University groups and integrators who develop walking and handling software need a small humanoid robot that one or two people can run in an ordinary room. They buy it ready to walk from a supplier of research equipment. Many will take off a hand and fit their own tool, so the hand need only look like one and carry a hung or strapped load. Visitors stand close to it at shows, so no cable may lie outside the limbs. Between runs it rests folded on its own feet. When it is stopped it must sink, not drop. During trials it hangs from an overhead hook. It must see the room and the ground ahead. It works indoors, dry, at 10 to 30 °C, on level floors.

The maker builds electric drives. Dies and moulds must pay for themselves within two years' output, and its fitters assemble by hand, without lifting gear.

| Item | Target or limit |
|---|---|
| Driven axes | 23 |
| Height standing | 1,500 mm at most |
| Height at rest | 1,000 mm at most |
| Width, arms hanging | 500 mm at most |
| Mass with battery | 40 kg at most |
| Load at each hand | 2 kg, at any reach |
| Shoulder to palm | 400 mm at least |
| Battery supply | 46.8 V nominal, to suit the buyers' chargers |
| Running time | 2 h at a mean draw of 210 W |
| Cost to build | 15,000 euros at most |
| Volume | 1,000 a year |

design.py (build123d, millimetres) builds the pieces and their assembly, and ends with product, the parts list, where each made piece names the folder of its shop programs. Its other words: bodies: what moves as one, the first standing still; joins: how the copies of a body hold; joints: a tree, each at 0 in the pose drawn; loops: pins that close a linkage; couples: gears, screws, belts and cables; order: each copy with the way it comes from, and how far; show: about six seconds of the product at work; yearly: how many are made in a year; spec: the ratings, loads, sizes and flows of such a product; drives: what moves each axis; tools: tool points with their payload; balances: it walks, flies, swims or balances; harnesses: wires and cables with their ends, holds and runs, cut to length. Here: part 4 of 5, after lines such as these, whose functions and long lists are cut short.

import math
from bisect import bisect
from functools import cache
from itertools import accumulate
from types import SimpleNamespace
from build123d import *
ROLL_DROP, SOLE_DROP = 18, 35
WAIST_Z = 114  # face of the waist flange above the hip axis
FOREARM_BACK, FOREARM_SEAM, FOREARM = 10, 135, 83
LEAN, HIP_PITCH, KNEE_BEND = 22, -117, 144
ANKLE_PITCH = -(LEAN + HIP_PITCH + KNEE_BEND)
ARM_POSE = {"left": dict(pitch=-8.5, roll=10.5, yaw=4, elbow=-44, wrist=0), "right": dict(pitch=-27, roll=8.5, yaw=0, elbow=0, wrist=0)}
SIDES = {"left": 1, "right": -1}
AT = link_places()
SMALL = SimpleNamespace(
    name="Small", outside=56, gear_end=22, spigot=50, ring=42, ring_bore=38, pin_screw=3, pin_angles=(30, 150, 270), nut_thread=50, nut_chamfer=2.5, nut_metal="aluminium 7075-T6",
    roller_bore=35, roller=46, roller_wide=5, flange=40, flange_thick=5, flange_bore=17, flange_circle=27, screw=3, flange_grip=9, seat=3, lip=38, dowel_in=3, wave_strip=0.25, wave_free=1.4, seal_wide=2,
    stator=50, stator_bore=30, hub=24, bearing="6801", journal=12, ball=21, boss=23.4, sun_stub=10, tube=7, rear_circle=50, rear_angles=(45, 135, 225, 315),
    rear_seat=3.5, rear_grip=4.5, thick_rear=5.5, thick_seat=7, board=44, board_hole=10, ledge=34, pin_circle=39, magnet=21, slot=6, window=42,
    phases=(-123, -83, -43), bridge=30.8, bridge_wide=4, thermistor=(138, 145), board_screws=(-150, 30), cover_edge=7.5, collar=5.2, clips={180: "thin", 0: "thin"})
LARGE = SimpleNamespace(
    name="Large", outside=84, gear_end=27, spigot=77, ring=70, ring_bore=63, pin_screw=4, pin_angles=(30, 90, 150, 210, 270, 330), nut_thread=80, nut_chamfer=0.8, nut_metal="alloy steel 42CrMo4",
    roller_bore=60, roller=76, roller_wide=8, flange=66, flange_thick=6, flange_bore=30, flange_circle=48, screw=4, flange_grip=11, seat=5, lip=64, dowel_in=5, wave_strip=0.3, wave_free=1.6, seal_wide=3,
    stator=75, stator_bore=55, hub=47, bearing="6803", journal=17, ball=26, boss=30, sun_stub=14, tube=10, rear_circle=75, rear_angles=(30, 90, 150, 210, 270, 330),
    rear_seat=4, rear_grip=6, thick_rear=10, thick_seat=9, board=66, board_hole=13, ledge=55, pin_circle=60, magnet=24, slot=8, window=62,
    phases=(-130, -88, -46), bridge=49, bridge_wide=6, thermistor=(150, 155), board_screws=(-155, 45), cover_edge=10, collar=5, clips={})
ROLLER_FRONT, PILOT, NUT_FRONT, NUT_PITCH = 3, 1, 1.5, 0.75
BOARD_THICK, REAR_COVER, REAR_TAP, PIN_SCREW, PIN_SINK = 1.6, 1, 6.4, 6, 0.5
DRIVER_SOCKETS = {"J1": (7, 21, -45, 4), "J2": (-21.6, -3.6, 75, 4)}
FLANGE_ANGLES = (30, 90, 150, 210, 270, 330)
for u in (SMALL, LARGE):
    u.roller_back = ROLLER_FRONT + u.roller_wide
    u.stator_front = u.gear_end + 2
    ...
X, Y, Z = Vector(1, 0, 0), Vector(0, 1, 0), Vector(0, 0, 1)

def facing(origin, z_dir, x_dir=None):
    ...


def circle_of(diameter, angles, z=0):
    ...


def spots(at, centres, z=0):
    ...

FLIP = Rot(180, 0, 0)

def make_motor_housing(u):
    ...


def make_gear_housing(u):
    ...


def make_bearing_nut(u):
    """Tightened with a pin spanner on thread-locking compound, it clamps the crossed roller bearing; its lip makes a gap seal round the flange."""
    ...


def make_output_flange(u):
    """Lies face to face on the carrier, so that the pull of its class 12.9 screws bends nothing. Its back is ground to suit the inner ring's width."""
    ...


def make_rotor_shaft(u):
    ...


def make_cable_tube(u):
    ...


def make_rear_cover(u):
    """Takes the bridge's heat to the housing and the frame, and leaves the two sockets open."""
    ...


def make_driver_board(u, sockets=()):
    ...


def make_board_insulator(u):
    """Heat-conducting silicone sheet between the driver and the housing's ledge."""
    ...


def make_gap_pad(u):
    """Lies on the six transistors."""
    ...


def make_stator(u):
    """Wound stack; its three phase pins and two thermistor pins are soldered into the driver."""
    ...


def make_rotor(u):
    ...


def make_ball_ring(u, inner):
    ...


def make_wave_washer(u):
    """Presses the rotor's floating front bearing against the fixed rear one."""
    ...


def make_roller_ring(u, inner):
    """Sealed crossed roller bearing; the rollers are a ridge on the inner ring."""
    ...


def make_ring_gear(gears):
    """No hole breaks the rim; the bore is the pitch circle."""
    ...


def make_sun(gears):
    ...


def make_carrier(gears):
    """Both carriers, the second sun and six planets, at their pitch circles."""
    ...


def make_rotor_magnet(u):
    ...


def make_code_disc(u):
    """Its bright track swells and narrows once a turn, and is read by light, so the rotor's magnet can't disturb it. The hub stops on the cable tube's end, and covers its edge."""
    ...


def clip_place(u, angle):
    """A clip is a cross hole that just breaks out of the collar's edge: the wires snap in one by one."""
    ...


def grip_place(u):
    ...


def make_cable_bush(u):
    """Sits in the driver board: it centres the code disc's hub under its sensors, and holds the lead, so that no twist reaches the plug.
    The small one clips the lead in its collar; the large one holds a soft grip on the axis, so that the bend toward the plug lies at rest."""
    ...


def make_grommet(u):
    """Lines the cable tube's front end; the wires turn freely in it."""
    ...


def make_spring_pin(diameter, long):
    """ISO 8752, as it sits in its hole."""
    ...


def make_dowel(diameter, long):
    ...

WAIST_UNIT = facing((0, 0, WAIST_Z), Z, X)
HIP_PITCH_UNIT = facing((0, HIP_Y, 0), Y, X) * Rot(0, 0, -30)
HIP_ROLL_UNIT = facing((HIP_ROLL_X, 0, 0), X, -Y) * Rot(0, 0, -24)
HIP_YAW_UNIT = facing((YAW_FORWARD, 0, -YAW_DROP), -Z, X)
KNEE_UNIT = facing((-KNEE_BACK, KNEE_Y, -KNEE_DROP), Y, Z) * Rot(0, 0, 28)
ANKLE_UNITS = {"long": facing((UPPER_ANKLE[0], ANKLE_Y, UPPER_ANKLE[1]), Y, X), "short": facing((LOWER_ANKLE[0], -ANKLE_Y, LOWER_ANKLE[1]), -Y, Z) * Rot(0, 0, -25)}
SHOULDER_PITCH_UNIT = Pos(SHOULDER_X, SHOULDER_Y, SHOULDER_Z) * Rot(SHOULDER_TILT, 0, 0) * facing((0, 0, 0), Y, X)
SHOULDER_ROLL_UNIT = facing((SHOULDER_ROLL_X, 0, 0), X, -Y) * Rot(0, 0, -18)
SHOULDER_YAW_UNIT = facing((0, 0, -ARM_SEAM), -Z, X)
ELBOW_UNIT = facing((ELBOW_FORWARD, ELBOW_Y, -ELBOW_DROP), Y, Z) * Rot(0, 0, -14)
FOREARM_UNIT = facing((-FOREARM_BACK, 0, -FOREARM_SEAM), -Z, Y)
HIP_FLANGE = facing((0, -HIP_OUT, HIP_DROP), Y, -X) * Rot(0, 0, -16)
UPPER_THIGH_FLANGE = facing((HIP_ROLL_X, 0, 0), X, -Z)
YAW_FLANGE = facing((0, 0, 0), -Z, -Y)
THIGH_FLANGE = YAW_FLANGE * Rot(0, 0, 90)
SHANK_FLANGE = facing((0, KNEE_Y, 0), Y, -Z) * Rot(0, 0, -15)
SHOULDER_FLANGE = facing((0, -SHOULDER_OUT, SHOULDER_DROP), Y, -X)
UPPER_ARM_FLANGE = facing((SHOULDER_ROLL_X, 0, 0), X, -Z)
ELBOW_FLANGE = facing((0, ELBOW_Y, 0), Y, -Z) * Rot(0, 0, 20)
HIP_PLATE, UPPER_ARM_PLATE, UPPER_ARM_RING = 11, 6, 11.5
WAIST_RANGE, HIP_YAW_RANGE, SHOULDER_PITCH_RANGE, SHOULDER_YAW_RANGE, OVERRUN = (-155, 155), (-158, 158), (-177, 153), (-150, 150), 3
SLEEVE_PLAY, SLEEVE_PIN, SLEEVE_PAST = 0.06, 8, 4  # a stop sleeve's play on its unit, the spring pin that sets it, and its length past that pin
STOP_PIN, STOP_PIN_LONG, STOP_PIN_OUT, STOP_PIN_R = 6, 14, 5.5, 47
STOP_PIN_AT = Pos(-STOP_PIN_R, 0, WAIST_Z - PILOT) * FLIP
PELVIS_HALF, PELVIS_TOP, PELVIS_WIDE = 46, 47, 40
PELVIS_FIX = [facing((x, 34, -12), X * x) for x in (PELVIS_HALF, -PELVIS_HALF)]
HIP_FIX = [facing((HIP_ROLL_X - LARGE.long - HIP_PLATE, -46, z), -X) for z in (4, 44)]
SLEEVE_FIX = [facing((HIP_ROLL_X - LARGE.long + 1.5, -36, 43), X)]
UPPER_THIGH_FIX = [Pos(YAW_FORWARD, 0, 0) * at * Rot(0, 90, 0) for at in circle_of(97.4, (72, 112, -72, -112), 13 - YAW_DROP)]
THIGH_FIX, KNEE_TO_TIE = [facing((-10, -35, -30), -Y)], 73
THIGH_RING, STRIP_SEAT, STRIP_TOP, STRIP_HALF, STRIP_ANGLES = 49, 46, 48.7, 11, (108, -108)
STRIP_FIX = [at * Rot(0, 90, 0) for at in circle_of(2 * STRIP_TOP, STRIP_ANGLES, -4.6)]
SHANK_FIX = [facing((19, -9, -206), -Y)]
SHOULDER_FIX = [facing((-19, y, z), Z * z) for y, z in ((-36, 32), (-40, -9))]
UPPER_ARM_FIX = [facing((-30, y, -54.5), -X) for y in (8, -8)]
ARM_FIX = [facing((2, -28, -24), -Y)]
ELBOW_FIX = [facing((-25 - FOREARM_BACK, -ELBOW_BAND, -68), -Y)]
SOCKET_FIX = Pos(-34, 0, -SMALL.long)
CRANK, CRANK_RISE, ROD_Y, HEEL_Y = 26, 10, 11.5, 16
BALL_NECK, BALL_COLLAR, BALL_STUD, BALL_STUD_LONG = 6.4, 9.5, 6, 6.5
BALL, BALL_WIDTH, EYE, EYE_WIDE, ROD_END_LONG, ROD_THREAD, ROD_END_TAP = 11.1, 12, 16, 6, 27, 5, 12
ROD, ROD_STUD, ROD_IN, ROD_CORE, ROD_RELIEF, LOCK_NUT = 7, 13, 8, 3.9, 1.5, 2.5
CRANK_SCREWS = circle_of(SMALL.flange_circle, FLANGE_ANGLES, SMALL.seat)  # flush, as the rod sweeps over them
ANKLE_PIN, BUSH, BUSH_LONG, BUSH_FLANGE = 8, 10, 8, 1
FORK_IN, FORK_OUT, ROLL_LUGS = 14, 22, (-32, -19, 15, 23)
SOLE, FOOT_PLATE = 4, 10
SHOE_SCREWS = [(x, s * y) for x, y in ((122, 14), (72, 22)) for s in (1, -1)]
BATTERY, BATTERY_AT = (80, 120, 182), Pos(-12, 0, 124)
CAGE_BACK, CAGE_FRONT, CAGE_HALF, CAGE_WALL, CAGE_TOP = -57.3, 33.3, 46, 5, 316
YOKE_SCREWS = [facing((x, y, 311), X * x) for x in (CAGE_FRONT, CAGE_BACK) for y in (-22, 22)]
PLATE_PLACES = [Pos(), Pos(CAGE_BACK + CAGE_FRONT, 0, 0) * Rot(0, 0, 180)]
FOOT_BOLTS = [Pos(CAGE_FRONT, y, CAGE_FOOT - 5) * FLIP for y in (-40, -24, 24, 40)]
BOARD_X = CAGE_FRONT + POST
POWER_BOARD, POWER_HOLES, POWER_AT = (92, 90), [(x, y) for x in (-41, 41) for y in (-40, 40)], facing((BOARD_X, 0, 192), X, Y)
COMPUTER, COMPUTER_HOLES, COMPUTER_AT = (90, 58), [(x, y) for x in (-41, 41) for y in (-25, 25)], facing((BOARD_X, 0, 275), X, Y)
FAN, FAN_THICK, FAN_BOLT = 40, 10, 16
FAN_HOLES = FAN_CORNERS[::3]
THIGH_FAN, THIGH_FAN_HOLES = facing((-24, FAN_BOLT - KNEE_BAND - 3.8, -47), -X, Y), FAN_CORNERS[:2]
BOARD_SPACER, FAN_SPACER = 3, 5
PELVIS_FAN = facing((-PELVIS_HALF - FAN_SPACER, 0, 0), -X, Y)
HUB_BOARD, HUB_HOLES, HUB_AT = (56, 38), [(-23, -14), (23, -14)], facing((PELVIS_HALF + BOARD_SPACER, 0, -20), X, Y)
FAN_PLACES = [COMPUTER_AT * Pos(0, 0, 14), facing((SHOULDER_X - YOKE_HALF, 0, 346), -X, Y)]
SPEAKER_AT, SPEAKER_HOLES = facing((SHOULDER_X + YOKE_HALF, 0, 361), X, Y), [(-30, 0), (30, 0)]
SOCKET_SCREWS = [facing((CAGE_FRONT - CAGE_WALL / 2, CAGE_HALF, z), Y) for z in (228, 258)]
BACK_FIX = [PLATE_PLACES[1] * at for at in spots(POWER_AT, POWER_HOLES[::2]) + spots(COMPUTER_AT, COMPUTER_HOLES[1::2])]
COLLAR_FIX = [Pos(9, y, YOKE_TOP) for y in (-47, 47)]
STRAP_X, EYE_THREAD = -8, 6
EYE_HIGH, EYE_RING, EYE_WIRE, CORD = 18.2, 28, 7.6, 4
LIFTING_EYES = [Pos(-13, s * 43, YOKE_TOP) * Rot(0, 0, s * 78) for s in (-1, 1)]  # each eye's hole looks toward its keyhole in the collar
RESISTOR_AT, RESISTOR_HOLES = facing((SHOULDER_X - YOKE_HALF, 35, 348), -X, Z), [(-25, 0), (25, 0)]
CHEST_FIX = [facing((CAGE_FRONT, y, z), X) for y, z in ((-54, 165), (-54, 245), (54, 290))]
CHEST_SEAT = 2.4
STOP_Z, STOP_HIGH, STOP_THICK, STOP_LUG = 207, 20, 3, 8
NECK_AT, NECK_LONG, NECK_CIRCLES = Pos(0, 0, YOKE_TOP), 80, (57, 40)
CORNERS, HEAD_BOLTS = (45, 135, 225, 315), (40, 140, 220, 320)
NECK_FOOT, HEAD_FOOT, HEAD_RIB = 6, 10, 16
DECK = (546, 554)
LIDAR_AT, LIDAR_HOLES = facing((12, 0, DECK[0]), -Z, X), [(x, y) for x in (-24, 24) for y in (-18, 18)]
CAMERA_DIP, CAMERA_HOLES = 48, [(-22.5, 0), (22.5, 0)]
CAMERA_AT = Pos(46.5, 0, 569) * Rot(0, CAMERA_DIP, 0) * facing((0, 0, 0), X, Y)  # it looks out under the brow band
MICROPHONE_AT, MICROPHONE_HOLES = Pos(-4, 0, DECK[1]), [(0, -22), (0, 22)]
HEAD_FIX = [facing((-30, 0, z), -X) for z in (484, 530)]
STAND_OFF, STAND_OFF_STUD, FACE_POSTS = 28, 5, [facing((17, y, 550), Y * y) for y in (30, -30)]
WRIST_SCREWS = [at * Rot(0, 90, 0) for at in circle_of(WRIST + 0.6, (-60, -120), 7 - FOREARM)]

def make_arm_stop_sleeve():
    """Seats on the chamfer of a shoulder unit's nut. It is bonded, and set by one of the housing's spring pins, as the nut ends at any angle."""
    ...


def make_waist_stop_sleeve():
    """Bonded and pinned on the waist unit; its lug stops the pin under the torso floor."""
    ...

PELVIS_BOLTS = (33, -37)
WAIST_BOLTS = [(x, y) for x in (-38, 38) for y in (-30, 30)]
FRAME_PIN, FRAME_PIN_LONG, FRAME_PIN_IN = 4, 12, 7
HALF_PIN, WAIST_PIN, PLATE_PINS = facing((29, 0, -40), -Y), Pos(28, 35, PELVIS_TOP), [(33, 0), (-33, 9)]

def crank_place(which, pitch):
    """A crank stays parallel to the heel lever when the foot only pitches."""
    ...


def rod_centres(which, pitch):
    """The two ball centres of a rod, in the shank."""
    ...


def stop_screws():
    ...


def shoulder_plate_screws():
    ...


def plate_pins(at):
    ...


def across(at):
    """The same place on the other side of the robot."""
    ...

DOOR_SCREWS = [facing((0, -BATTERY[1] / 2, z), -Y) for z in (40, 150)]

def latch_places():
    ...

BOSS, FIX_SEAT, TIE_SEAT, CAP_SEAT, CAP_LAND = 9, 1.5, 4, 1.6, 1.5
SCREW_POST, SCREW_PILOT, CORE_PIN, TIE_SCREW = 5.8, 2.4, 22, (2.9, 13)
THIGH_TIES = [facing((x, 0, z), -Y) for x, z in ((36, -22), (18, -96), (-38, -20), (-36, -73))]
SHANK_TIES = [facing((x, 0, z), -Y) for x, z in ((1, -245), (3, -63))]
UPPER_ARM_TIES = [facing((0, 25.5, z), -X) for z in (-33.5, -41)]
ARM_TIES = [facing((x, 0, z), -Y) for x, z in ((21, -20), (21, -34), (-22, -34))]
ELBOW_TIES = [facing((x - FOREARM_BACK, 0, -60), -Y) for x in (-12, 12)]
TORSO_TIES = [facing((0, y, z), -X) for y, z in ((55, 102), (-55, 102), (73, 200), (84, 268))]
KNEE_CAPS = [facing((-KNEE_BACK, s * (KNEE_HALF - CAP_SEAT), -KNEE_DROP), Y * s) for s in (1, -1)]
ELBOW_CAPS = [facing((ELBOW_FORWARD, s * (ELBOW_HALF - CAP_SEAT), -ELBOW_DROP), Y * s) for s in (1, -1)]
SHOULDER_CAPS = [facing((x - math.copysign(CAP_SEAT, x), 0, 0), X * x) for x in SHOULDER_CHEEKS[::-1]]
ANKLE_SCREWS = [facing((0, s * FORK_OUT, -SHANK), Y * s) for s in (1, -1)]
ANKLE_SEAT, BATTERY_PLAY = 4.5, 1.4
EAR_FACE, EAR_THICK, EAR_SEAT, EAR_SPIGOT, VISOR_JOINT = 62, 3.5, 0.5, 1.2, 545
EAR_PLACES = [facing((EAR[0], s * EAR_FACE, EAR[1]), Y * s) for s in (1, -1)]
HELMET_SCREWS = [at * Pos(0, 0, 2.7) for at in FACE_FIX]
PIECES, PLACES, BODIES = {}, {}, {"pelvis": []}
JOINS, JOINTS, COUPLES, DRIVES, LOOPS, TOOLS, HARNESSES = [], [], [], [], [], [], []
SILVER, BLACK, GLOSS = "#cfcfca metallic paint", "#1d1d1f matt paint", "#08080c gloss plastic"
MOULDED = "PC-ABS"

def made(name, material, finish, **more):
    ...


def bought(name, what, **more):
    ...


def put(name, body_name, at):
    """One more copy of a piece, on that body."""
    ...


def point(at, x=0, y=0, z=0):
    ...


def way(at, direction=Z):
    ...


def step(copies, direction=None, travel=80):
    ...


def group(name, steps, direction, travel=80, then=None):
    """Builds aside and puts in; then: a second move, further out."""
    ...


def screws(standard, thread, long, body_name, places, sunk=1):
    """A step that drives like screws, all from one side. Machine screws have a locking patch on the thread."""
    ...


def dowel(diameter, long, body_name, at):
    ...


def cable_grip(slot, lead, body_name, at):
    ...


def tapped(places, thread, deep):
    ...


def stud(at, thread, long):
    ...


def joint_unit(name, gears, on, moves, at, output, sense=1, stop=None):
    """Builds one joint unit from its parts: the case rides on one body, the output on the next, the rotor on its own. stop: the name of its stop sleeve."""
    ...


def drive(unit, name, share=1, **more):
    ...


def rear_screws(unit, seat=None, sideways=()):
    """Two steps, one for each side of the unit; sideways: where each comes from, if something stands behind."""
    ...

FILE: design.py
def mount(unit, seat=None):
    """Steps that set a unit on its frame and screw it on from behind."""
    return group(f"{unit.name} unit", unit.steps, way(unit.at)) + rear_screws(unit, seat)


def flange_screws(unit, seat=None, angles=FLANGE_ANGLES, standard="ISO4762"):
    u = unit.u
    seat = seat or u.seat
    return screws(standard, u.screw, seat + u.flange_grip, unit.moves, [unit.output * spot for spot in circle_of(u.flange_circle, angles, seat)])


def hinge(name, on, moves, at, axis, limits=None, posed=0):
    """limits count from standing; the joint's own zero is the squat."""
    JOINTS.append(dict(name=name, type="hinge", on=on, moves=moves, at=point(at), axis=way(at, axis), **({"range": [v - posed for v in limits]} if limits else {})))


def axis(name, gears, on, moves, at, output, limits, posed=0, sense=1, stop=None):
    """A driven axis with its unit; sense is -1 where the axis counts against the unit's output."""
    unit = joint_unit(name, gears, on, moves, at, output, sense, stop)
    hinge(name, on, moves, at * Pos(0, 0, -unit.u.flange_thick), Z * sense, limits, posed)
    drive(unit, name)
    return unit


def frame(name, body_name, at, finish="aluminium"):
    return put(made(name, "aluminium 7075-T6", finish), body_name, at)


def frame_pins(holder, body_name, places):
    pins = [dowel(FRAME_PIN, FRAME_PIN_LONG, body_name, at * Pos(0, 0, -FRAME_PIN_IN)) for at in places]
    JOINS.extend([pin, holder, "press"] for pin in pins)
    return [step(pin, way(at), 10) for pin, at in zip(pins, places)]


def cover(name, body_name, at, finish=SILVER, material=MOULDED):
    return put(made(name, material, finish), body_name, at)


def fix_screws(body_name, places, sunk=34):
    return screws("ISO7380", 3, 6, body_name, [at * Pos(0, 0, FIX_SEAT) for at in places], sunk)


def tie_screws(body_name, places):
    return screws("TAPPING", *TIE_SCREW, body_name, [at * Pos(0, 0, TIE_SEAT) for at in places], 40)


def limb(side, link):
    """A link of one side: its body's name, its place, and where a place drawn for the left lies on it."""
    at = AT[link] if link in AT else AT[f"{side} {link}"]
    on = lambda place: at * (place if side == "left" else across(place))
    return SimpleNamespace(name=link if link in AT else f"{side} {link}", at=at, on=on, all=lambda places: [on(p) for p in places], way=lambda v: way(at, Vector(v.X, SIDES[side] * v.Y, v.Z)))


def clamshell(side, link, halves, direction, fixes, ties, caps=(), cap=""):
    """Steps that close a link's two covers round its frame, and snap the caps in."""
    part = limb(side, link)
    shown, screwed = (cover(f"{side.title()} {h} {link} cover", part.name, part.at) for h in halves)
    steps = [step(screwed, part.way(-direction), 60), fix_screws(part.name, part.all(fixes)), step(shown, part.way(direction), 60), tie_screws(part.name, part.all(ties))]
    for holder, at in zip((shown, screwed), part.all(caps)):
        copy = cover(f"{cap} cap", part.name, at, BLACK)
        JOINS.append([copy, holder, "snap"])
        steps.append(step(copy, way(at), 8))
    return steps


def ankle(side, shank):
    """Two units in the calf work the foot through cranks and rods. Gives the units, the steps in the shank, and those for the foot."""
    cross, foot, s = limb(side, "cross"), limb(side, "foot"), SIDES[side]
    pitch, roll = f"{side} ankle pitch", f"{side} ankle roll"
    hinge(pitch, shank.name, cross.name, cross.at, Y, (-50, 30), ANKLE_PITCH)
    hinge(roll, cross.name, foot.name, cross.at * Pos(0, 0, -ROLL_DROP), X * s, (-15, 15))
    plate, spider = frame("Foot plate", foot.name, foot.at, "black anodised aluminium"), put(made("Ankle cross", "alloy steel 42CrMo4", "blackened steel"), cross.name, cross.at)
    units, in_shank, on_foot = [], [], []
    rod_end = f"studded rod end, M{ROD_THREAD} female, one-piece ball with M{BALL_STUD} stud and hexagon socket"
    # Both units share each axis: the pitch is listed with the long rod's unit and the roll with the short one's
    for which, driven, other, share in (("long", pitch, roll, 1.8), ("short", roll, pitch, 2 * HEEL_Y / CRANK)):
        crank_body, rod_body = f"{side} {which} crank", f"{side} {which} rod"
        at = shank.on(crank_place(which, ANKLE_PITCH))
        unit = joint_unit(crank_body, "Small", shank.name, crank_body, shank.on(ANKLE_UNITS[which]), output=at)
        hinge(crank_body, shank.name, crank_body, unit.at * Pos(0, 0, -SMALL.flange_thick), Z)
        drive(unit, driven, share, **{"with": other})
        units.append(unit)
        in_shank += [*mount(unit), step(frame("Ankle crank", crank_body, at), way(at), 10), screws("ISO10642", SMALL.screw, SMALL.seat + SMALL.flange_grip, crank_body, [at * spot for spot in CRANK_SCREWS])]
        top, heel = (shank.on(Pos(v)).position for v in rod_centres(which, ANKLE_PITCH))
        up, out = (top - heel).normalized(), Vector(way(at))
        square = out - up * out.dot(up)
        JOINTS.append(dict(name=rod_body, type="ball", on=crank_body, moves=rod_body, at=list(top), axis=list(out)))
        LOOPS.append(dict(between=[rod_body, foot.name], at=list(heel), axis=list(out), type="ball"))
        shaft = put(made(f"{which.title()} ankle rod", "alloy steel 42CrMo4", "blackened steel"), rod_body, facing(heel + up * (ROD_END_LONG + ROD_STUD - ROD_IN), up))
        steps = [step(shaft)]
        for centre, toward, owner in ((top, -up, crank_body), (heel, up, foot.name)):
            eye = put(bought("Rod end", rod_end, finish="blackened steel", grams=13, threads=tapped([Pos(0, 0, ROD_END_LONG)], ROD_THREAD, ROD_END_TAP)), rod_body, facing(centre, toward, square))
            ball = put(bought("Rod end ball", rod_end, finish="blackened steel", grams=7, threads=stud(Pos(0, 0, -BALL_WIDTH / 2), BALL_STUD, BALL_STUD_LONG)), owner, facing(centre, out))
            nut = put(bought("Lock nut", f"ISO4035 M{ROD_THREAD}"), rod_body, facing(centre + toward * ROD_END_LONG, toward, toward.cross(square)))
            steps += [step(nut, list(-toward), 14), step([eye, ball], list(-toward), 12)]
        on_foot += group(rod_body, steps, list(out), 11, list(up * 20))

    seats = [facing((0, y * (FORK_IN - BUSH_FLANGE - 0.1), 0), Y * y) for y in (1, -1)] + [facing((x - math.copysign(BUSH_FLANGE + 0.1, x), 0, -ROLL_DROP), X * x) for x in ROLL_LUGS[1:3]]
    bushes = [put(bought("Ankle bush", f"flanged PTFE-lined plain bush {ANKLE_PIN}x{BUSH}x{BUSH_LONG + BUSH_FLANGE}", material="phosphor bronze", finish="bronze", grams=2), cross.name, cross.at * at) for at in seats]
    roll_pin = put(made("Roll pin", "alloy steel 42CrMo4", "steel"), foot.name, foot.at * facing((0, 0, SOLE_DROP), -X))
    pitch_pin = put(made("Pitch pin", "alloy steel 42CrMo4", "steel"), shank.name, cross.at * facing((0, 0, 0), Y * s))
    sole = put(made("Sole", "rubber NR", "black rubber"), foot.name, foot.at)
    JOINS.extend([*([bush, spider, "press"] for bush in bushes), [roll_pin, plate, "press"], [pitch_pin, f"{side.title()} shank frame-1", "press"], [sole, plate, "glue"]])
    steps = [step(plate), *group(cross.name, [step(spider), *(step(bush, way(cross.at * at), 12) for bush, at in zip(bushes, seats))], [0, 0, 1], 50), step(roll_pin, foot.way(-X), 60),
             step(cover("Shoe", foot.name, foot.at, BLACK), [0, 0, 1]), screws("TAPPING", *TIE_SCREW, foot.name, [foot.at * Pos(x, y, SOLE + FOOT_PLATE - 3) * FLIP for x, y in SHOE_SCREWS]), step(sole, [0, 0, -1], 10)]
    return units, in_shank, [*group(foot.name, steps, [0, 0, -1], 50), step(pitch_pin, shank.way(Y), 60), *on_foot]


def leg(side, pitch):
    """Builds a leg aside, and hangs it on its hip frame."""
    hip, upper, thigh, shank = (limb(side, link) for link in ("hip", "upper thigh", "thigh", "shank"))
    s, Side = SIDES[side], side.title()
    roll = axis(f"{side} hip roll", "Medium", hip.name, upper.name, hip.on(HIP_ROLL_UNIT), upper.on(UPPER_THIGH_FLANGE), (-30, 170), 0, s)
    yaw = axis(f"{side} hip yaw", "Medium", upper.name, thigh.name, upper.on(HIP_YAW_UNIT), thigh.on(THIGH_FLANGE), HIP_YAW_RANGE, 0, -s)
    knee = axis(f"{side} knee", "Large", thigh.name, shank.name, thigh.on(KNEE_UNIT), shank.on(SHANK_FLANGE), (-5, 146), KNEE_BEND, s)
    shank_frame = frame(f"{Side} shank frame", shank.name, shank.at)
    calf, in_shank, foot = ankle(side, shank)
    fan_at = thigh.on(THIGH_FAN)
    blower, in_thigh = fan(thigh.name, fan_at, THIGH_FAN_HOLES)
    steps = [step(frame("Upper thigh frame", upper.name, upper.at)), *mount(yaw, LARGE.thick_rear)]
    yaw.plugged = dict(after=yaw.cover)  # before its frame and the roll unit are seated over it
    steps += [*group(f"{roll.name} unit", roll.steps, way(roll.at, -Z)), flange_screws(roll),
              step(frame(f"{Side} thigh frame", thigh.name, thigh.at), way(yaw.at), 20), flange_screws(yaw, LARGE.thick_seat), *in_thigh, *mount(knee),
              *group(shank.name, [step(shank_frame), *in_shank, *foot], way(knee.at), 70), flange_screws(knee)]
    chain(side, [roll, yaw, knee, *calf], ("upper thigh", "thigh", "shank", "calf"), steps)
    fan_lead(f"{side} thigh", steps, blower, fan_at * Pos(-8, s * FAN / 2, 2) * Rot(-90 * s, 0, 0), socket(knee.board, "J3"),
             [75, point(thigh.at, -21, -14 * s, -75), point(thigh.at, -14, -18 * s, -80), *points(knee.at, [(60, -3 * s, -56), (48, -3 * s, -61.5), (36, 0, -66), (27, 4, -67)])])
    steps += clamshell(side, "shank", ("outer", "inner"), Y, SHANK_FIX, SHANK_TIES) + [screws("ISO7380", 4, 10, shank.name, [at * Pos(0, 0, ANKLE_SEAT)], 10) for at in shank.all(ANKLE_SCREWS)]
    steps += clamshell(side, "thigh", ("outer", "inner"), Y, THIGH_FIX, THIGH_TIES, KNEE_CAPS, "Large")
    for angle, at in zip(STRIP_ANGLES, STRIP_FIX):
        steps += [step(cover("Ring strip", thigh.name, thigh.at * Rot(0, 0, angle)), way(thigh.at * at), 10), screws("ISO10642", 3, 8, thigh.name, [thigh.at * at])]
    steps += [step(cover(f"{hand.title()} upper thigh cover", upper.name, upper.at), way(upper.at, Y * sign), 60) for hand, sign in SIDES.items()]
    steps += [*(screws("ISO10642", 3, 6, upper.name, [upper.at * at]) for at in UPPER_THIGH_FIX), step(cover(f"{Side} hip sleeve", hip.name, hip.at, BLACK), hip.way(-X))]
    steps = [step(frame(f"{Side} hip frame", hip.name, hip.at, "black anodised aluminium"), way(pitch.at), 20),
             flange_screws(pitch, angles=[s * a for a in FLANGE_ANGLES[1:]]), flange_screws(pitch, LARGE.thick_seat, [s * FLANGE_ANGLES[0]]),
             *group(f"{side} whole leg", steps, way(roll.at), 15, hip.way(Y * 100)), *rear_screws(roll, sideways=[hip.way(Y * 160)] * 2), fix_screws(hip.name, hip.all(SLEEVE_FIX))]
    chain(side, [pitch, roll], ("hip",), steps)
    return steps + [step(cover(f"{Side} hip cover", hip.name, hip.at, BLACK), hip.way(-X), 30), fix_screws(hip.name, hip.all(HIP_FIX))]


def arm(side, pitch):
    """Builds an arm aside, and hangs it on its shoulder pitch unit."""
    shoulder, upper, lower, elbow, fore = (limb(side, link) for link in ("shoulder", "upper arm", "arm", "elbow", "forearm"))
    s, Side, pose = SIDES[side], side.title(), ARM_POSE[side]
    roll = axis(f"{side} shoulder roll", "Small", shoulder.name, upper.name, shoulder.on(SHOULDER_ROLL_UNIT), upper.on(UPPER_ARM_FLANGE), (-15, 129), pose["roll"], s)
    yaw = axis(f"{side} shoulder yaw", "Small", upper.name, lower.name, upper.on(SHOULDER_YAW_UNIT), lower.on(YAW_FLANGE), SHOULDER_YAW_RANGE, pose["yaw"], -s, "Arm stop sleeve")
    bend = axis(f"{side} elbow", "Small", lower.name, elbow.name, lower.on(ELBOW_UNIT), elbow.on(ELBOW_FLANGE), (-30, 150), -pose["elbow"], -s)
    wrist = axis(f"{side} forearm roll", "Small", elbow.name, fore.name, elbow.on(FOREARM_UNIT), fore.on(YAW_FLANGE), (-113, 113), pose["wrist"], -s)
    turned_round = Rot(0, 0, 90 - 90 * s)
    hand = cover(f"{Side} hand", fore.name, fore.at * Pos(0, 0, -FOREARM), "black rubber", "rubber EPDM")
    cuff = put(made("Wrist cuff", "aluminium 6061-T6", "black anodised aluminium"), fore.name, fore.at * turned_round * Pos(0, 0, -FOREARM))
    JOINS.append([hand, cuff, "glue"])
    TOOLS.append(dict(on=hand, at=point(fore.at, z=-FOREARM - 50), payload_kg=2))
    steps = [step(frame("Upper arm frame", upper.name, upper.at)), *mount(yaw, UPPER_ARM_RING)]
    yaw.plugged = dict(after=steps[-1]["put"][0])
    steps += [*group(f"{roll.name} unit", roll.steps, way(roll.at, -Z)), flange_screws(roll, UPPER_ARM_PLATE - PILOT, standard="ISO7380"),
              step(frame(f"{Side} arm frame", lower.name, lower.at), way(yaw.at), 20), flange_screws(yaw, SMALL.thick_seat), *mount(bend),
              *group(elbow.name, [step(frame(f"{Side} elbow frame", elbow.name, elbow.at)), *mount(wrist, SMALL.thick_rear)], way(bend.at), 60), flange_screws(bend)]
    chain(side, [roll, yaw, bend, wrist], ("upper arm", "arm", "elbow"), steps)
    steps += [step(put(made("Forearm", "aluminium 6061-T6", SILVER), fore.name, fore.at * turned_round), way(wrist.at), 20), flange_screws(wrist, SMALL.thick_seat),
              *group(f"{side} hand", [step(cuff), step(hand, way(wrist.at), 30)], way(wrist.at), 20),
              *[screws("ISO10642", 3, 8, fore.name, [at]) for at in fore.all(WRIST_SCREWS)],
              *clamshell(side, "arm", ("outer", "inner"), Y, ARM_FIX, ARM_TIES, ELBOW_CAPS, "Small"), *clamshell(side, "elbow", ("outer", "inner"), Y, ELBOW_FIX, ELBOW_TIES)]
    surround = cover(f"{Side} shoulder socket", "torso", pitch.at, BLACK)
    top, bottom = ([step(cover(f"{Side} {name} shoulder cover", shoulder.name, shoulder.at, BLACK), shoulder.way(direction), 30), fix_screws(shoulder.name, [at], 14)]
                   for name, direction, at in zip(("top", "bottom"), (Z, -Z), shoulder.all(SHOULDER_FIX)))
    steps = [step(surround, way(pitch.at), 70), fix_screws("torso", [pitch.at * SOCKET_FIX], 44),
             step(frame(f"{Side} shoulder frame", shoulder.name, shoulder.at, "black anodised aluminium"), way(pitch.at), 20), flange_screws(pitch, SMALL.thick_seat),
             *bottom, *group(f"{side} whole arm", steps, way(roll.at), 50, shoulder.way(Y * 60)), *rear_screws(roll)]
    chain(side, [pitch, roll], ("shoulder",), steps)
    pad = cover(f"{Side} arm pad", upper.name, upper.at, BLACK)
    JOINS.append([pad, f"{Side} rear upper arm cover-1", "glue"])
    return steps + top + clamshell(side, "upper arm", ("front", "rear"), X, UPPER_ARM_FIX, UPPER_ARM_TIES, SHOULDER_CAPS, "Small") + [step(pad, upper.way(-Y), 15)]


def spacers(name, long, places):
    return step([put(bought(name, f"nylon spacer 3.2x6x{long}", finish="white plastic", grams=0.1), "pelvis", at) for at in places], way(places[0]), 10)


def pelvis():
    at, units, steps = AT["pelvis"], {}, []
    for side, s in SIDES.items():
        half_at = at * Rot(0, 0, 90 - 90 * s)
        units[side] = axis(f"{side} hip pitch", "Medium", "pelvis", f"{side} hip", limb(side, "pelvis").on(HIP_PITCH_UNIT), limb(side, "hip").on(HIP_FLANGE), (-154, 154), HIP_PITCH, s)
        shell = frame("Pelvis frame", "pelvis", half_at)
        built = [step(shell), *frame_pins(shell, "pelvis", [half_at * HALF_PIN, half_at * WAIST_PIN]), *mount(units[side])]
        steps += built if s > 0 else group("right pelvis half", built, way(half_at, Y), 20)
    steps += [screws("ISO4762", 4, 20, "pelvis", [at * Rot(0, 0, turn) * facing((39, 10, z), Y) for z in PELVIS_BOLTS]) for turn in (0, 180)]
    waist = units["waist"] = axis("waist", "Medium", "pelvis", "torso", at * WAIST_UNIT, at * WAIST_UNIT, WAIST_RANGE, stop="Waist stop sleeve")
    steps += [*group("waist", [step(frame("Waist plate", "pelvis", at)), *mount(waist)], way(at), 20), screws("ISO4762", 4, 12, "pelvis", spots(at, WAIST_BOLTS, WAIST_Z - LARGE.long)),
              spacers("Board spacer", BOARD_SPACER, spots(at * HUB_AT, HUB_HOLES)),
              step(put(made("Hip board", "FR4", "green plastic"), "pelvis", at * HUB_AT), way(at, X), 20), screws("ISO7380", 3, 10, "pelvis", spots(at * HUB_AT, HUB_HOLES, BOARD_THICK))]
    return units, steps


def fan(body_name, at, holes=FAN_HOLES, long=16):
    """The fan, and the steps that screw it down."""
    copy = put(bought("Fan", f"axial fan {FAN}x{FAN_THICK}, 12 V 1 W", finish="black plastic", grams=15), body_name, at)
    return copy, [step(copy, way(at), 30), screws("ISO7380", 3, long, body_name, spots(at, holes, FAN_THICK))]


def fitted(name, what, at, holes, thick, long, **more):
    """Steps that set a bought unit on the torso and screw it down."""
    at = AT["torso"] * at
    return [step(put(bought(name, what, **more), "torso", at), way(at), 30), screws("ISO7380", 3, long, "torso", spots(at, holes, thick))]


def torso(waist):
    at, units = AT["torso"], {}
    yoke = [step(frame("Shoulder yoke", "torso", at))]
    for side, s in SIDES.items():
        chest = limb(side, "torso")
        unit = units[side] = axis(f"{side} shoulder pitch", "Small", "torso", f"{side} shoulder", chest.on(SHOULDER_PITCH_UNIT), limb(side, "shoulder").on(SHOULDER_FLANGE), SHOULDER_PITCH_RANGE, ARM_POSE[side]["pitch"], s, "Arm stop sleeve")
        yoke += [*frame_pins("Shoulder yoke-1", "torso", plate_pins(unit.at)), *group(f"{side} shoulder plate", [step(frame("Shoulder plate", "torso", unit.at)), *mount(unit, SMALL.thick_rear)], way(unit.at), 20),
                 screws("ISO4762", 4, 12, "torso", chest.all(shoulder_plate_screws()))]
    floor = frame("Torso floor", "torso", at)
    stop = put(bought("Waist stop pin", f"hardened dowel pin ISO 8734 {STOP_PIN}x{STOP_PIN_LONG}", material="bearing steel 100Cr6", finish="steel"), "torso", at * STOP_PIN_AT * Pos(0, 0, STOP_PIN_OUT - STOP_PIN_LONG))
    JOINS.append([stop, floor, "press"])
    cage = [step(floor), step(stop, way(at, -Z), 10), step([frame("Torso plate", "torso", at * plate) for plate in PLATE_PLACES], way(at), 10),
            screws("ISO4762", 4, 12, "torso", [at * plate * spot for plate in PLATE_PLACES for spot in FOOT_BOLTS], 5)]
    eyes = [put(bought("Lifting eye", f"DIN 580 eye bolt M{EYE_THREAD}", finish="blackened steel", grams=45, threads=stud(Pos(), EYE_THREAD, 13)), "torso", at * spot) for spot in LIFTING_EYES]
    loops = [put(bought("Lifting loop", f"soft shackle of {CORD} mm Dyneema cord, 1500 kg breaking load", finish="black cloth", grams=2, flexible=True), "torso", at * spot) for spot in LIFTING_EYES]
    JOINS.extend([loop, eye, "tie"] for loop, eye in zip(loops, eyes))
    steps = [*group("torso frame", cage, way(at), 20), flange_screws(waist), *group("shoulder yoke", yoke, way(at), 30),
             *[screws("ISO7380", 4, 12, "torso", [at * spot for spot in pair]) for pair in (YOKE_SCREWS[:2], YOKE_SCREWS[2:])],
             step(put(made("Neck post", "aluminium 6061-T6", "aluminium"), "torso", at * NECK_AT), way(at), 20), screws("ISO4762", 4, 12, "torso", [at * NECK_AT * spot for spot in circle_of(NECK_CIRCLES[0], CORNERS, NECK_FOOT)]),
             step(eyes, way(at), 15), dict(put=loops, in_place="tied"),
             step(put(made("Battery stop", "aluminium 6061-T6", "aluminium"), "torso", at * facing((BATTERY_AT.position.X, BATTERY[1] / 2, STOP_Z), Y, X)), way(at, Y), 20),
             screws("ISO7380", 4, 10, "torso", [at * spot for spot in stop_screws()]),
             *fitted("Braking resistor", "aluminium-housed resistor 6.8 ohm, 100 W on a heat sink, 500 W for 5 s", RESISTOR_AT, RESISTOR_HOLES, 2, 8, finish="aluminium", grams=35),
             step(put(bought("Battery socket", "blind-mate blade battery socket 60 V 60 A", finish="black plastic", grams=25), "torso", at), way(at, Y), 30),
             screws("ISO4762", 2.5, 8, "torso", [at * spot * Pos(0, 0, 3) for spot in SOCKET_SCREWS]),
             step(put(made("Power board", "FR4", "green plastic"), "torso", at * POWER_AT), way(at, X), 20), screws("ISO7380", 3, 8, "torso", spots(at * POWER_AT, POWER_HOLES, BOARD_THICK)),
             *fitted("Computer", "eight-core computer with Wi-Fi 6, radio and heat sink, 12 V 20 W", COMPUTER_AT, COMPUTER_HOLES, BOARD_THICK, 8, finish="dark grey plastic", grams=130, threads=tapped(spots(Pos(), FAN_HOLES, 14), 3, 8)),
             *[s for spot in FAN_PLACES for s in fan("torso", at * spot)[1]],
             *fitted("Speaker", "box speaker 4 ohm 5 W", SPEAKER_AT, SPEAKER_HOLES, 2, 8, finish="black plastic", grams=30)]
    return units, steps


def head():
    at = AT["torso"]
    lidar = bought("Lidar", "3D lidar 360 x 59 degrees, 65x65x60, 12 V 6.5 W", finish="dark grey paint", grams=265, threads=tapped([spot * FLIP for spot in spots(Pos(), LIDAR_HOLES)], 3, 6))
    camera = bought("Depth camera", "stereo depth camera 90x25x25, USB-C 5 V 2 W", finish="aluminium", grams=72, threads=tapped([spot * FLIP for spot in spots(Pos(), CAMERA_HOLES)], 3, 5))
    threads = stud(Pos(), 3, STAND_OFF_STUD) + tapped([Pos(0, 0, STAND_OFF)], 3, 8)
    post = bought("Stand off", f"hexagon male-female stand-off M3x{STAND_OFF}, steel", finish="nickel", grams=3, threads=threads)
    return [step(cover("Collar", "torso", at, BLACK), way(at), 100), fix_screws("torso", [at * spot for spot in COLLAR_FIX]),
            step(frame("Head frame", "torso", at), way(at), 20), screws("ISO4762", 4, 16, "torso", [at * NECK_AT * spot for spot in circle_of(NECK_CIRCLES[1], HEAD_BOLTS, NECK_LONG + HEAD_FOOT)]),
            *[step(put(post, "torso", at * spot), way(at * spot), 8) for spot in FACE_POSTS],
            step(put(lidar, "torso", at * LIDAR_AT), way(at, X)), screws("ISO7380", 3, 12, "torso", [spot * FLIP for spot in spots(at * LIDAR_AT, LIDAR_HOLES, DECK[0] - DECK[1])]),
            step(put(camera, "torso", at * CAMERA_AT), way(at, X), 40), screws("ISO7380", 3, 8, "torso", [spot * FLIP for spot in spots(at * CAMERA_AT, CAMERA_HOLES, -4)]),
            *fitted("Microphone array", "four-microphone array, USB 5 V", MICROPHONE_AT, MICROPHONE_HOLES, 2, 8, finish="black plastic", grams=8)]

def shells():
    """The covers of pelvis, torso and head; the battery goes in last."""
    at = AT["torso"]
    on = lambda places: [at * spot for spot in places]
    steps = []
    for name, direction, spot in zip(("Front", "Rear"), (X, -X), PELVIS_FIX):
        steps += [step(cover(f"{name} pelvis cover", "pelvis", at, BLACK), way(at, direction)), fix_screws("pelvis", on([spot, across(spot)]))]
    # The back of the head is closed, so the lidar uses the forward half of its circle.
    head_cover, helmet, band = cover("Head shell", "torso", at, BLACK), cover("Helmet", "torso", at, GLOSS, "PC"), cover("Brow band", "torso", at)
    face = cover("Face piece", "torso", at, GLOSS, "PC")
    JOINS.extend([[face, helmet, "glue"], [band, helmet, "glue"]])
    steps += [step(cover("Chest shell", "torso", at), way(at, X), 100), screws("TAPPING", *TIE_SCREW, "torso", on(spot * Pos(0, 0, -CHEST_SEAT) * FLIP for spot in CHEST_FIX)),
              step(cover("Back shell", "torso", at), way(at, -X), 100), fix_screws("torso", on(BACK_FIX)), tie_screws("torso", on(TORSO_TIES)),
              step(head_cover, way(at, -X), 100), fix_screws("torso", on(HEAD_FIX)), *group("visor", [step(face), step(helmet, way(at), 10)], way(at, X), 160),
              *[screws("ISO10642", 3, 8, "torso", [spot]) for spot in on(HELMET_SCREWS)], step(band, way(at, X))]
    for spot in on(EAR_PLACES):
        ear_ring, ear_disc = put(made("Ear ring", "aluminium 6061-T6", "polished aluminium"), "torso", spot), put(made("Ear disc", "acrylic", GLOSS), "torso", spot * Pos(0, 0, EAR_SEAT))
        JOINS.extend([[ear_ring, head_cover, "glue"], [ear_disc, ear_ring, "glue"]])
        steps += [step(ear_ring, way(spot), 10), step(ear_disc, way(spot), 10)]
    pack = "lithium-ion pack 13S 46.8 V 9 Ah with protection board, thermistor, power button and sprung steel latches"
    battery = put(bought("Battery", pack, material="ABS", finish="black plastic", grams=2500, threads=tapped(DOOR_SCREWS, 3, 6)), "torso", at * BATTERY_AT)
    latches = [put(bought("Battery latch", pack, material="stainless steel 304", finish="blackened steel", grams=45), "torso", at * BATTERY_AT * spot) for spot in latch_places()]
    JOINS.extend([latch, f"Torso plate-{k}", "snap"] for k, latch in enumerate(latches, 1))
    door = [step([battery, *latches]), step(cover("Battery door", "torso", at), way(at, -Y), 30), fix_screws("torso", on(BATTERY_AT * spot for spot in DOOR_SCREWS))]
    return steps + group("battery", door, way(at, -Y), 140)


# ---------------------------------------------------------------- wiring
FUSES = {"main": 30, "leg": 12, "waist": 7, "arm": 6.3, "calf": 6.3, "brake": 5, "precharge": 1}  # amps; every supply lead bears its fuse's rating without end
SUPPLY_WIRES = {"leg": (3, 22), "waist": (2, 22), "arm": (1, 20), "calf": (1, 20)}  # wires to a pole, each on a contact of its own, and their AWG
# From a driver's onward plug to its bush, by the lead's fuse: free length, and points on the unit.
PLUG_TO_BUSH = {"leg": [38, (-13, -18, -61.5), (-4, -14, -63), (-1, -5, -64)], "calf": [24, (-10, 0, -61), (-4, 0, -64)]}
PLUG_TO_CLIP = 4
BOARD_SIDE = {"Small": [(28, 0, -57), (18, -3, -56.5)], "Large": [(38, 0, -63.3), (27, -2, -62)]}
# Each link's lead: its fuse, and its way. A number is a free length. A point lies on the flange that the lead leaves, in the link,
# or on the unit that it reaches; where a direction follows, the lead is held: taped, tied, or gripped in a slot of that width.
# The first length runs loose from the driver's bush through the joint, except in the calf, where it passes none. Only what lies along the axis takes the twist: 60 mm in waist and hip, which is 2600 degrees
# a metre each way, where fine-stranded AWG22 bears 2990; in the shoulder 2430, where AWG20 bears 2550. Each lead lies untwisted at the middle of its joint's range.
WAYS = {
    "hip": ("leg", [110, ("flange", 4, 0, 1), ("flange", 14, 0, 4), ("link", -24, -47, 23), ("unit", 37, 0, -65.3, -X, 10), 20, ("unit", 27, -2, -63)]),
    "upper thigh": ("leg", [100, ("flange", 4, 0, 1), ("flange", 14, 0, 4), ("flange", 26, 0, 4.5, X, 8), 78, ("link", 43, 0, -44), ("link", 45, 0, -58), ("link", 41, 5, -68)]),
    "thigh": ("leg", [153, ("link", 0, -2, -16), ("link", 5, -15, -46), ("unit", KNEE_TO_TIE, 0, -52.2, -X, "tie"), 81, ("unit", 65, 0, -52.6), ("unit", 57, 0, -57.5), ("unit", 47, 0, -62.5), "board"]),
    "shank": ("calf", [104, ("flange", 4, 0, 0.5), ("flange", 14, 0, 3), ("flange", 35.5, 0, 3.1, X, 8), 20, ("flange", 43, 1.5, 0.7), ("flange", 44.6, 2.6, -9, -Z, "tape"), 23, ("flange", 48, 1.5, -19),
                       ("flange", 58, 0, -22.2, X, "tape"), 115, ("link", 22, 5, -73), ("link", 23, -10, -76), ("link", 23, -24, -88), ("unit", 36, 0, -54), "board"]),
    "calf": ("calf", [50, ("flange", 5, 0, -53.7), ("flange", 18, 2, -56.5), ("flange", 29, 3, -56), ("flange", 32, 2, -44, Z, "tape"), 107, ("link", 21, -10, -111), ("link", 24, 10, -116),
                      ("link", 25, 26, -120), ("unit", 35, 0, -54.5), "board"]),
    "shoulder": ("arm", [89, ("link", 0, -50, 14), ("link", -4, -42, 14), ("unit", 38, 0, -50.4, -Z, 8), 42, ("unit", 35, 0, -56.2), "board"]),
    "upper arm": ("arm", [84, ("flange", 3, 0, -0.5), ("flange", 10, 0, 2), ("flange", 26, 0, 2.1, X, 6), 55, ("link", 32, 0, -35), ("link", 24, 0, -40), ("link", 17, 3, -50)]),
    "arm": ("arm", [110, ("link", 0, 0, -8), ("link", 0, -8, -22), ("unit", 54, 0, -44.6, -X, "tie"), 60, ("unit", 42, 0, -48), ("unit", 35, 0, -55.5), "board"]),
    "elbow": ("arm", [80, ("flange", 3, 0, -0.5), ("flange", 10, 0, 2), ("flange", 22.2, 0, 2.1, X, 6), 17, ("flange", 28.5, 1, -0.2), ("flange", 30.3, 1.6, -9, -Z, "tape"), 75,
                      ("flange", 35, 0, -17), ("flange", 46, 0, -18), ("link", -10, 13, -60), ("link", -10, 17, -72)])}
PICO_LOCK = dict(amps=6.5, mm2=0.55)  # what a contact of the 2 mm series takes
# Pins of the sockets, by net: Pico-Lock and Mini-Fit; Nano-Fit on the legs' drivers; the waist lead's Micro-Fit on the power board, and its Nano-Fit on the hip board.
THIN_PINS = {"VBAT": [1], "GND": [2], "A": [3], "B": [4]}
LEG_PINS = {"VBAT": [1, 2, 3], "GND": [5, 6, 7], "A": [4], "B": [8]}
POWER_PINS = {"LEFT_LEG": [10, 11, 12], "RIGHT_LEG": [16, 17, 18], "WAIST": [13, 14], "GND": [1, 2, 3, 7, 8, 9, 4, 5], "A1": [15], "B1": [6]}
HUB_PINS = {"VBAT": [5, 6, 7], "RIGHT_LEG": [1, 2, 3], "GND": [12, 13, 14, 8, 9, 10], "A": [4], "B": [11]}


def socket(board, ref, **more):
    return dict(board=board, ref=ref, fitted_in_place=True, keyed="by the length of its branch", **more)


def unit_socket(unit, ref, on_bench=False):
    """on_bench: plugged as the unit is closed. The onward lead on J2 is the unit's own tail; on a large unit its plug draws out past the bush, through the cover's window."""
    small, onward = unit.u is SMALL, ref == "J2"
    when = dict(after=unit.board) if small and onward else dict(after=unit.cover) if on_bench or onward else unit.plugged
    return socket(unit.board, ref, **(PICO_LOCK if small or onward and unit.name.endswith("knee") else {}), **when)


def wires_between(nets, ends, pins, gauge, colour, amps):
    """One wire for each pair of pins; they share the current."""
    return [[">".join(dict.fromkeys(nets)), *(f"{end}.{pin}" for end, pin in zip(ends, pair)), f"AWG{gauge} {colour} PTFE flex", amps / len(pins)] for pair in pins]


def supply_wires(fuse, nets, ends, plus, minus):
    count, gauge = SUPPLY_WIRES[fuse]
    return [wire for names, pins, colour in ((nets, plus, "red"), (["GND"], minus, "black")) for wire in wires_between(names, ends, list(zip(*pins))[:count], gauge, colour, FUSES[fuse])]


def bus_pair(bus, ends, first, second):
    return [wire for net, colour in (("A", "yellow"), ("B", "white")) for wire in wires_between([f"{net}{bus}", net], ends, [first.get(f"{net}{bus}", first.get(net)) + second[net]], 26, colour, 0.05)]


def bus_wires(fuse, supply="VBAT", bus=""):
    pins = LEG_PINS if fuse == "leg" else THIN_PINS
    return supply_wires(fuse, [supply, "VBAT"], "ab", [pins["VBAT"]] * 2, [pins["GND"]] * 2) + bus_pair(bus, "ab", pins, pins)


def clipped(unit):
    at = unit.board_at * (grip_place(unit.u) if unit.grip else clip_place(unit.u, 180))
    return dict(by=unit.grip or unit.bush, at=point(at), along=way(at), after=unit.cover)


def gripped(copy, body_name, at, opening, slot, lead, steps):
    """Adds the step that sets a grip into the slot of that frame."""
    grip = cable_grip(slot, lead, body_name, at)
    JOINS.append([grip, copy, "glue"])
    steps.append(step(grip, opening, 8))
    return dict(by=grip, at=point(at), along=way(at))


def through_bore(unit):
    return [point(unit.at, z=-depth) for depth in (unit.u.wall_back - 2, unit.u.flange_thick + 2)]


def taped(copy, at, x, y, z, along):
    return dict(by="tape", on=copy, at=point(at, x, y, z), along=way(at, along))


def points(at, some):
    return [point(at, *p) for p in some]


def harness(name, steps, a, b, run, **conductors):
    """Laid after the last of these steps. Single wires are twisted, except in a joint's bore, where they lie loose."""
    holds, runs = {}, [["a"]]
    for item in run:
        if isinstance(item, dict):
            holds[label := f"hold {len(holds) + 1}"] = item
            runs[-1:] = [[*runs[-1], label], [label]]
        else:
            runs[-1].append(item)
    runs[-1].append("b")
    runs = [[item for item in via if item != "loose"] if "loose" in via or "cables" in conductors else dict(via=via, cover="twisted") for via in runs]
    HARNESSES.append(dict(name=name.capitalize(), after=steps[-1]["put"][0], ends=dict(a=a, b=b), holds=holds, runs=runs, **conductors))


def chain(side, units, links, steps):
    """Supply and bus go from each driver through its own bore, where they take up the twist, to the next driver; between the calf's two drivers they pass no bore."""
    for unit, onward, link in zip(units, units[1:], links):
        fuse, (first, *items) = WAYS[link]
        part, lead = limb(side, "shank" if link == "calf" else link), "thick" if fuse == "leg" else "thin"
        skeleton = next(copy for copy in BODIES[part.name] if " frame-" in copy)

        def station(where, x, y, z, along=None, hold=None):
            at, s = {"flange": (unit.at if link == "calf" else unit.output, 1), "link": (part.at, SIDES[side]), "unit": (onward.at, 1)}[where]
            if not hold:
                return point(at, x, s * y, z)
            if hold == "tape":
                return taped(skeleton, at, x, y, z, along)
            if hold == "tie":
                return dict(tie=skeleton, at=point(at, x, y, z), along=way(at, along))
            return gripped(skeleton, part.name, at * facing((x, y, z), along), way(at, -Z if along.X < 0 else Z), hold, lead, steps)

        tail, *bend = PLUG_TO_BUSH[fuse] if unit.grip else [PLUG_TO_CLIP]
        run = ["loose", tail, *points(unit.at, bend), clipped(unit), first] + ([] if link == "calf" else ["loose", *through_bore(unit)])
        for item in items:
            run += [station(*item)] if isinstance(item, tuple) else points(onward.at, BOARD_SIDE[onward.u.name]) if item == "board" else [item]
        harness(f"{side} {link}", steps, unit_socket(unit, "J2"), unit_socket(onward, "J1"), run, wires=bus_wires(fuse, "CALF" if link == "shank" else "VBAT"))


def fan_lead(name, steps, copy, outlet, plug, run):
    wires = [[net, f"a.{pin}", f"b.{pin}", f"AWG28 {colour} silicone", 0.1] for pin, (net, colour) in enumerate((("FAN", "red"), ("GND", "black")), 1)]
    harness(f"{name} fan", steps, dict(on=copy, by="lead", at=point(outlet), out=way(outlet), row=way(outlet, X)), plug, run, wires=wires)


def pelvis_fan():
    at = AT["pelvis"]
    steps = [spacers("Fan spacer", FAN_SPACER, spots(at * PELVIS_FAN, FAN_HOLES))]
    blower, more = fan("pelvis", at * PELVIS_FAN, long=20)
    steps += more
    under = [taped("Pelvis frame-1", at, x, 10, -PELVIS_HALF - 1, X) for x in (-28, 28)]
    fan_lead("pelvis", steps, blower, at * PELVIS_FAN * Pos(8, FAN / 2, 2) * Rot(-90, 0, 0), socket("Hip board-1", "J4"),
             [50, *points(at, [(-51, 9, -34), (-43, 10, -46)]), under[0], 57, under[1], 52, *points(at, [(44, 7, -46), (53, 3, -41), (60, 6, -35)])])
    return steps


def pelvis_wiring(units, steps):
    for (side, s), ref, supply in zip(SIDES.items(), ("J2", "J3"), ("VBAT", "RIGHT_LEG")):
        run = [90, *points(AT["pelvis"], [(55, 17 * s, 14), (53, 10 * s, 25), (45, 3.5 * s, 26)]), *points(units[side].at, BOARD_SIDE["Large"])]
        harness(f"{side} hip feed", steps, socket("Hip board-1", ref), unit_socket(units[side], "J1", True), run, wires=bus_wires("leg", supply))


def waist_wiring(waist, steps):
    """Three fused supplies and the bus pass the waist's bore: one ends at its driver, and one for each leg at the hip board."""
    at = AT["torso"]
    ends = dict(a=socket("Power board-1", "J2"), b=unit_socket(waist, "J1", True), c=socket("Hip board-1", "J1"))
    holds = dict(grip=gripped("Torso floor-1", "torso", waist.output * facing((20, 0, 5.5), X), way(at), LARGE.slot, "waist", steps), clip=clipped(waist))
    runs = [["a", 40, *points(at, [(43, 0, 135), (35, 0, 126)]), "grip", 80, *points(at, [(10, 0, 119), (2, 0, 114)]), *through_bore(waist)[::-1], "clip"],
            ["clip", 50, *points(waist.at, [(3, 4, -64), (16, 7, -63), (26, 2, -61)]), "b"],
            dict(via=["clip", 105, *points(at, [(7, 0, 48.5), (26, 0, 50.5), (40, 0, 51), (50, 0, 47.5), (55, 0, 34), (54.5, 0, 16)]), "c"], cover="twisted")]
    wires = supply_wires("waist", ["WAIST", "VBAT"], "ab", [POWER_PINS["WAIST"], LEG_PINS["VBAT"]], [POWER_PINS["GND"][6:], LEG_PINS["GND"]])
    for first, nets in ((0, ["LEFT_LEG", "VBAT"]), (3, ["RIGHT_LEG"])):
        wires += supply_wires("leg", nets, "ac", [POWER_PINS[nets[0]], HUB_PINS[nets[-1]]], [POWER_PINS["GND"][first:], HUB_PINS["GND"][first:]])
    wires += bus_pair(1, "ab", POWER_PINS, LEG_PINS) + bus_pair("", "bc", LEG_PINS, HUB_PINS)
    HARNESSES.append(dict(name="Waist", after=steps[-1]["put"][0], ends=ends, holds=holds, runs=runs, wires=wires))


def torso_wiring(waist, shoulders, steps):
    at, power, yoke = AT["torso"], "Power board-1", "Shoulder yoke-1"

    def end(copy, by, where, out, row=Y):
        return dict(on=copy, by=by, at=point(at, *where), out=way(at, out), row=way(at, row))

    def pair(plus, minus, size, amps, pins=(1, 2)):
        return [[net, f"a.{pin}", f"b.{pin}", f"AWG{size} {colour} silicone", amps] for net, pin, colour in zip((plus, minus), pins, ("red", "black"))]

    harness("battery", steps, end("Battery socket-1", "lead", (CAGE_FRONT + 3, 58, 243), X), socket(power, "J1", mm2=3.5), [69, *points(at, [(49, 57, 232), (48, 53, 210), (45, 43, 200)])],
            wires=pair("PACK", "GND", 12, FUSES["main"], (2, 1)))
    harness("brake", steps, end("Braking resistor-1", "lead", (-42, 48, 335), Y, Z), socket(power, "J8"),
            [60, *points(at, [(-42, 57, 326), (-37, 55, 312)]), taped(yoke, at, -15, 48, 311, X), 36, taped(yoke, at, 20, 48, 311, X),
             120, *points(at, [(39, 49, 308), (46, 46, 290), (53, 45, 262), (65, 41, 234)])], wires=pair("BRAKE+", "BRAKE-", 20, FUSES["brake"]))
    waist_wiring(waist, steps)
    for (side, s), ref, bus in zip(SIDES.items(), ("J3", "J4"), (2, 3)):
        run = [130, *points(at, [(65, 26 * s, 239), (60, 31 * s, 275), (54, 28 * s, 312), (48, 22 * s, 330)]), taped(yoke, at, 35, 20.6 * s, 334, -X),
               72, point(at, 22, 36 * s, 338), point(shoulders[side].at, 17, -3, -60)]
        harness(f"{side} arm feed", steps, socket(power, ref), unit_socket(shoulders[side], "J1", True), run, wires=bus_wires("arm", f"{side.upper()}_ARM", bus))
    harness("computer", steps, socket(power, "J5"), end("Computer-1", "JST XH 4", (BOARD_X + 8, -12, 249), X), [55, *points(at, [(62, 6, 232), (66, -2, 240), (60, -11, 248)])],
            wires=pair("+12V", "GND", 22, 2.4) + [[net, f"a.{pin}", f"b.{pin}", f"AWG26 {colour} silicone", 0.02] for net, pin, colour in (("USB_DM", 3, "white"), ("USB_DP", 4, "green"))])
    harness("computer fan", steps, end("Fan-1", "lead", (57, -20, 268), -Y, Z), socket(power, "J6"), [60, *points(at, [(57, -26, 262), (57, -22, 244), (55, -12, 231)])], wires=pair("FANS", "GND", 28, 0.1))
    harness("back fan", steps, end("Fan-2", "lead", (-41, -20, 338), -Y, Z), socket(power, "J7"),
            [75, *points(at, [(-41, -40, 332), (-41, -52, 316)]), taped(yoke, at, -15, -47, 311, X), 36, taped(yoke, at, 20, -47, 311, X),
             115, *points(at, [(40, -50, 300), (46, -50, 270), (52, -44, 236), (53, -39, 222)])], wires=pair("FANS", "GND", 28, 0.1))
    top = COMPUTER_AT.position.Z + COMPUTER[1] / 2
    harness("speaker", steps, end("Speaker-1", "lead", (48, 25, 352), Y, X), end("Computer-1", "JST PH 2", (43.5, 30, top), Z), [55, *points(at, [(47, 35, 344), (44, 32, 322)])], wires=pair("SPK+", "SPK-", 26, 1))

    def from_head(name, source, plug, y, route, **cable):
        down = [(-2, y / 2.5, 466), (0, y / 2.5, 380), (8, y / 2, 348), (28, 0.7 * y, 339), (41, 0.9 * y, 335)]
        harness(name, steps, source, end("Computer-1", plug, (43.6, y, top), Z), [route[0], *points(at, route[1:] + down)], cables=[{"from": "a", "to": "b", **cable}])

    cores = lambda *nets: [[net, str(k), str(k), colour, amps] for k, (net, colour, amps) in enumerate(nets, 1)]
    from_head("lidar", end("Lidar-1", "lead", (-20.5, -20, 528), -X, Z), "JST GH 6", -13, [280, (-33, -20, 518), (-32, -20, 496), (-14, -16, 484), (-4, -7, 474)], kind="6x0.08 cable, twisted pairs", d=3.2,
              cores=cores(("+12V", "red", 0.6), ("GND", "black", 0.6), ("TX+", "orange", 0.02), ("TX-", "white", 0.02), ("RX+", "green", 0.02), ("RX-", "yellow", 0.02)))
    from_head("microphones", end("Microphone array-1", "lead", (-8, 9, 559), -X, Z), "JST GH 4", 13, [325, (-26, 14, 560), (-36, 16, 546), (-30, 18, 506), (-13, 14, 486), (-4, 7, 474)], kind="4x0.08 cable, twisted pairs", d=2.6,
              cores=cores(("+5V", "red", 0.1), ("GND", "black", 0.1), ("D-", "white", 0.02), ("D+", "green", 0.02)))
    port = CAMERA_AT * Pos(37, 0, 0)
    from_head("camera", end("Depth camera-1", "USB-C", port.position, -Plane(port).z_dir, Plane(port).y_dir), "USB-C", 0,
              [395, (12, 33, 606), (-22, 27, 592), (-38, 24, 552), (-32, 25, 504), (-14, 21, 484), (0, 9, 480)], kind="USB cable", d=3, amps=0.5)


hip_units, ORDER = pelvis()
pelvis_wiring(hip_units, ORDER)
shoulder_units, torso_steps = torso(hip_units["waist"])
ORDER += torso_steps + head()
torso_wiring(hip_units["waist"], shoulder_units, ORDER)
ORDER += pelvis_fan() + shells()
for side in SIDES:
    ORDER += leg(side, hip_units[side]) + arm(side, shoulder_units[side])


def pose(sides, **angles):
    return {f"{side} {name.replace('_', ' ')}": angle for side in sides.split() for name, angle in angles.items()}


def kick(side):
    raised = pose(side, hip_pitch=-27, hip_roll=6, hip_yaw=0, knee=0, ankle_pitch=24, ankle_roll=0)
    kicked = pose(side, hip_pitch=-27, hip_roll=22, hip_yaw=20, knee=-120, ankle_pitch=45, ankle_roll=8)
    return [{"move": raised, "seconds": 0.3}, {"move": {**kicked, "waist": -15 * SIDES[side]}, "seconds": 0.6},
            {"move": {**raised, "waist": 0}, "seconds": 0.6}, {"move": dict.fromkeys(raised, 0), "seconds": 0.3}]


SHOW = [{"move": pose("left right", shoulder_roll=60, shoulder_pitch=-30, elbow=50), "seconds": 0.7},
        {"move": {**pose("left", shoulder_pitch=-90, shoulder_yaw=25, elbow=40, forearm_roll=-70), "waist": 30}, "seconds": 0.6},
        {"move": pose("left", shoulder_yaw=-25), "seconds": 0.3}, {"move": pose("left", shoulder_yaw=25), "seconds": 0.3},
        {"move": {**pose("left right", shoulder_pitch=-80, shoulder_yaw=10, elbow=25, forearm_roll=-40), "waist": 0}, "seconds": 0.5},
        *kick("left"), *kick("right"),
        {"move": pose("left right", shoulder_pitch=0, shoulder_roll=0, shoulder_yaw=0, elbow=0, forearm_roll=0), "seconds": 0.8}]


def copies(name, piece):
    return [place * piece for place in PLACES[name]]


if __name__ == "__main__":
    assembly = Compound(children=[
        *copies("Large motor housing", make_motor_housing(LARGE)),  # Large motor housing
        *copies("Large gear housing", make_gear_housing(LARGE)),  # Large gear housing
        *copies("Large bearing nut", make_bearing_nut(LARGE)),  # Large bearing nut
        *copies("Large rear cover", make_rear_cover(LARGE)),  # Large rear cover
        *copies("Large rotor shaft", make_rotor_shaft(LARGE)),  # Large rotor shaft
        *copies("Large output flange", make_output_flange(LARGE)),  # Large output flange
        *copies("Large cable tube", make_cable_tube(LARGE)),  # Large cable tube
        *copies("Large driver board", make_driver_board(LARGE, DRIVER_SOCKETS)),  # Large driver board
        *copies("Large stator", make_stator(LARGE)),  # Large stator
        *copies("Large rotor", make_rotor(LARGE)),  # Large rotor
        *copies("Medium ring gear", make_ring_gear("Medium")),  # Medium ring gear
        *copies("Medium sun", make_sun("Medium")),  # Medium sun
        *copies("Medium planet carrier", make_carrier("Medium")),  # Medium planet carrier
        *copies("Large crossed roller outer ring", make_roller_ring(LARGE, inner=False)),  # Large crossed roller outer ring
        *copies("Large crossed roller inner ring", make_roller_ring(LARGE, inner=True)),  # Large crossed roller inner ring
        *copies("Large rotor encoder magnet", make_rotor_magnet(LARGE)),  # Large rotor encoder magnet
        *copies("Large code disc", make_code_disc(LARGE)),  # Large code disc
        *copies("Large cable bush", make_cable_bush(LARGE)),  # Large cable bush
        *copies("Large board insulator", make_board_insulator(LARGE)),  # Large board insulator
        *copies("Large gap pad", make_gap_pad(LARGE)),  # Large gap pad
        *copies("Large wave washer", make_wave_washer(LARGE)),  # Large wave washer
        *copies("Large grommet", make_grommet(LARGE)),  # Large grommet
        *copies("Bearing 6803 outer ring", make_ball_ring(LARGE, inner=False)),  # Bearing 6803 outer ring
        *copies("Bearing 6803 inner ring", make_ball_ring(LARGE, inner=True)),  # Bearing 6803 inner ring
        *copies("Dowel 4x12", make_dowel(4, 12)),  # Dowel 4x12
        *copies("Dowel 4x14", make_dowel(4, 14)),  # Dowel 4x14
        *copies("Spring pin 4x6", make_spring_pin(4, PIN_SCREW)),  # Spring pin 4x6
        *copies("Spring pin 3x6", make_spring_pin(3, PIN_SCREW)),  # Spring pin 3x6
        *copies("Spring pin 4x8", make_spring_pin(4, SLEEVE_PIN)),  # Spring pin 4x8
        *copies("Spring pin 3x8", make_spring_pin(3, SLEEVE_PIN)),  # Spring pin 3x8
        *copies("Waist stop sleeve", make_waist_stop_sleeve()),  # Waist stop sleeve
        *copies("Waist stop pin", make_dowel(STOP_PIN, STOP_PIN_LONG)),  # Waist stop pin
        *copies("Arm stop sleeve", make_arm_stop_sleeve()),  # Arm stop sleeve
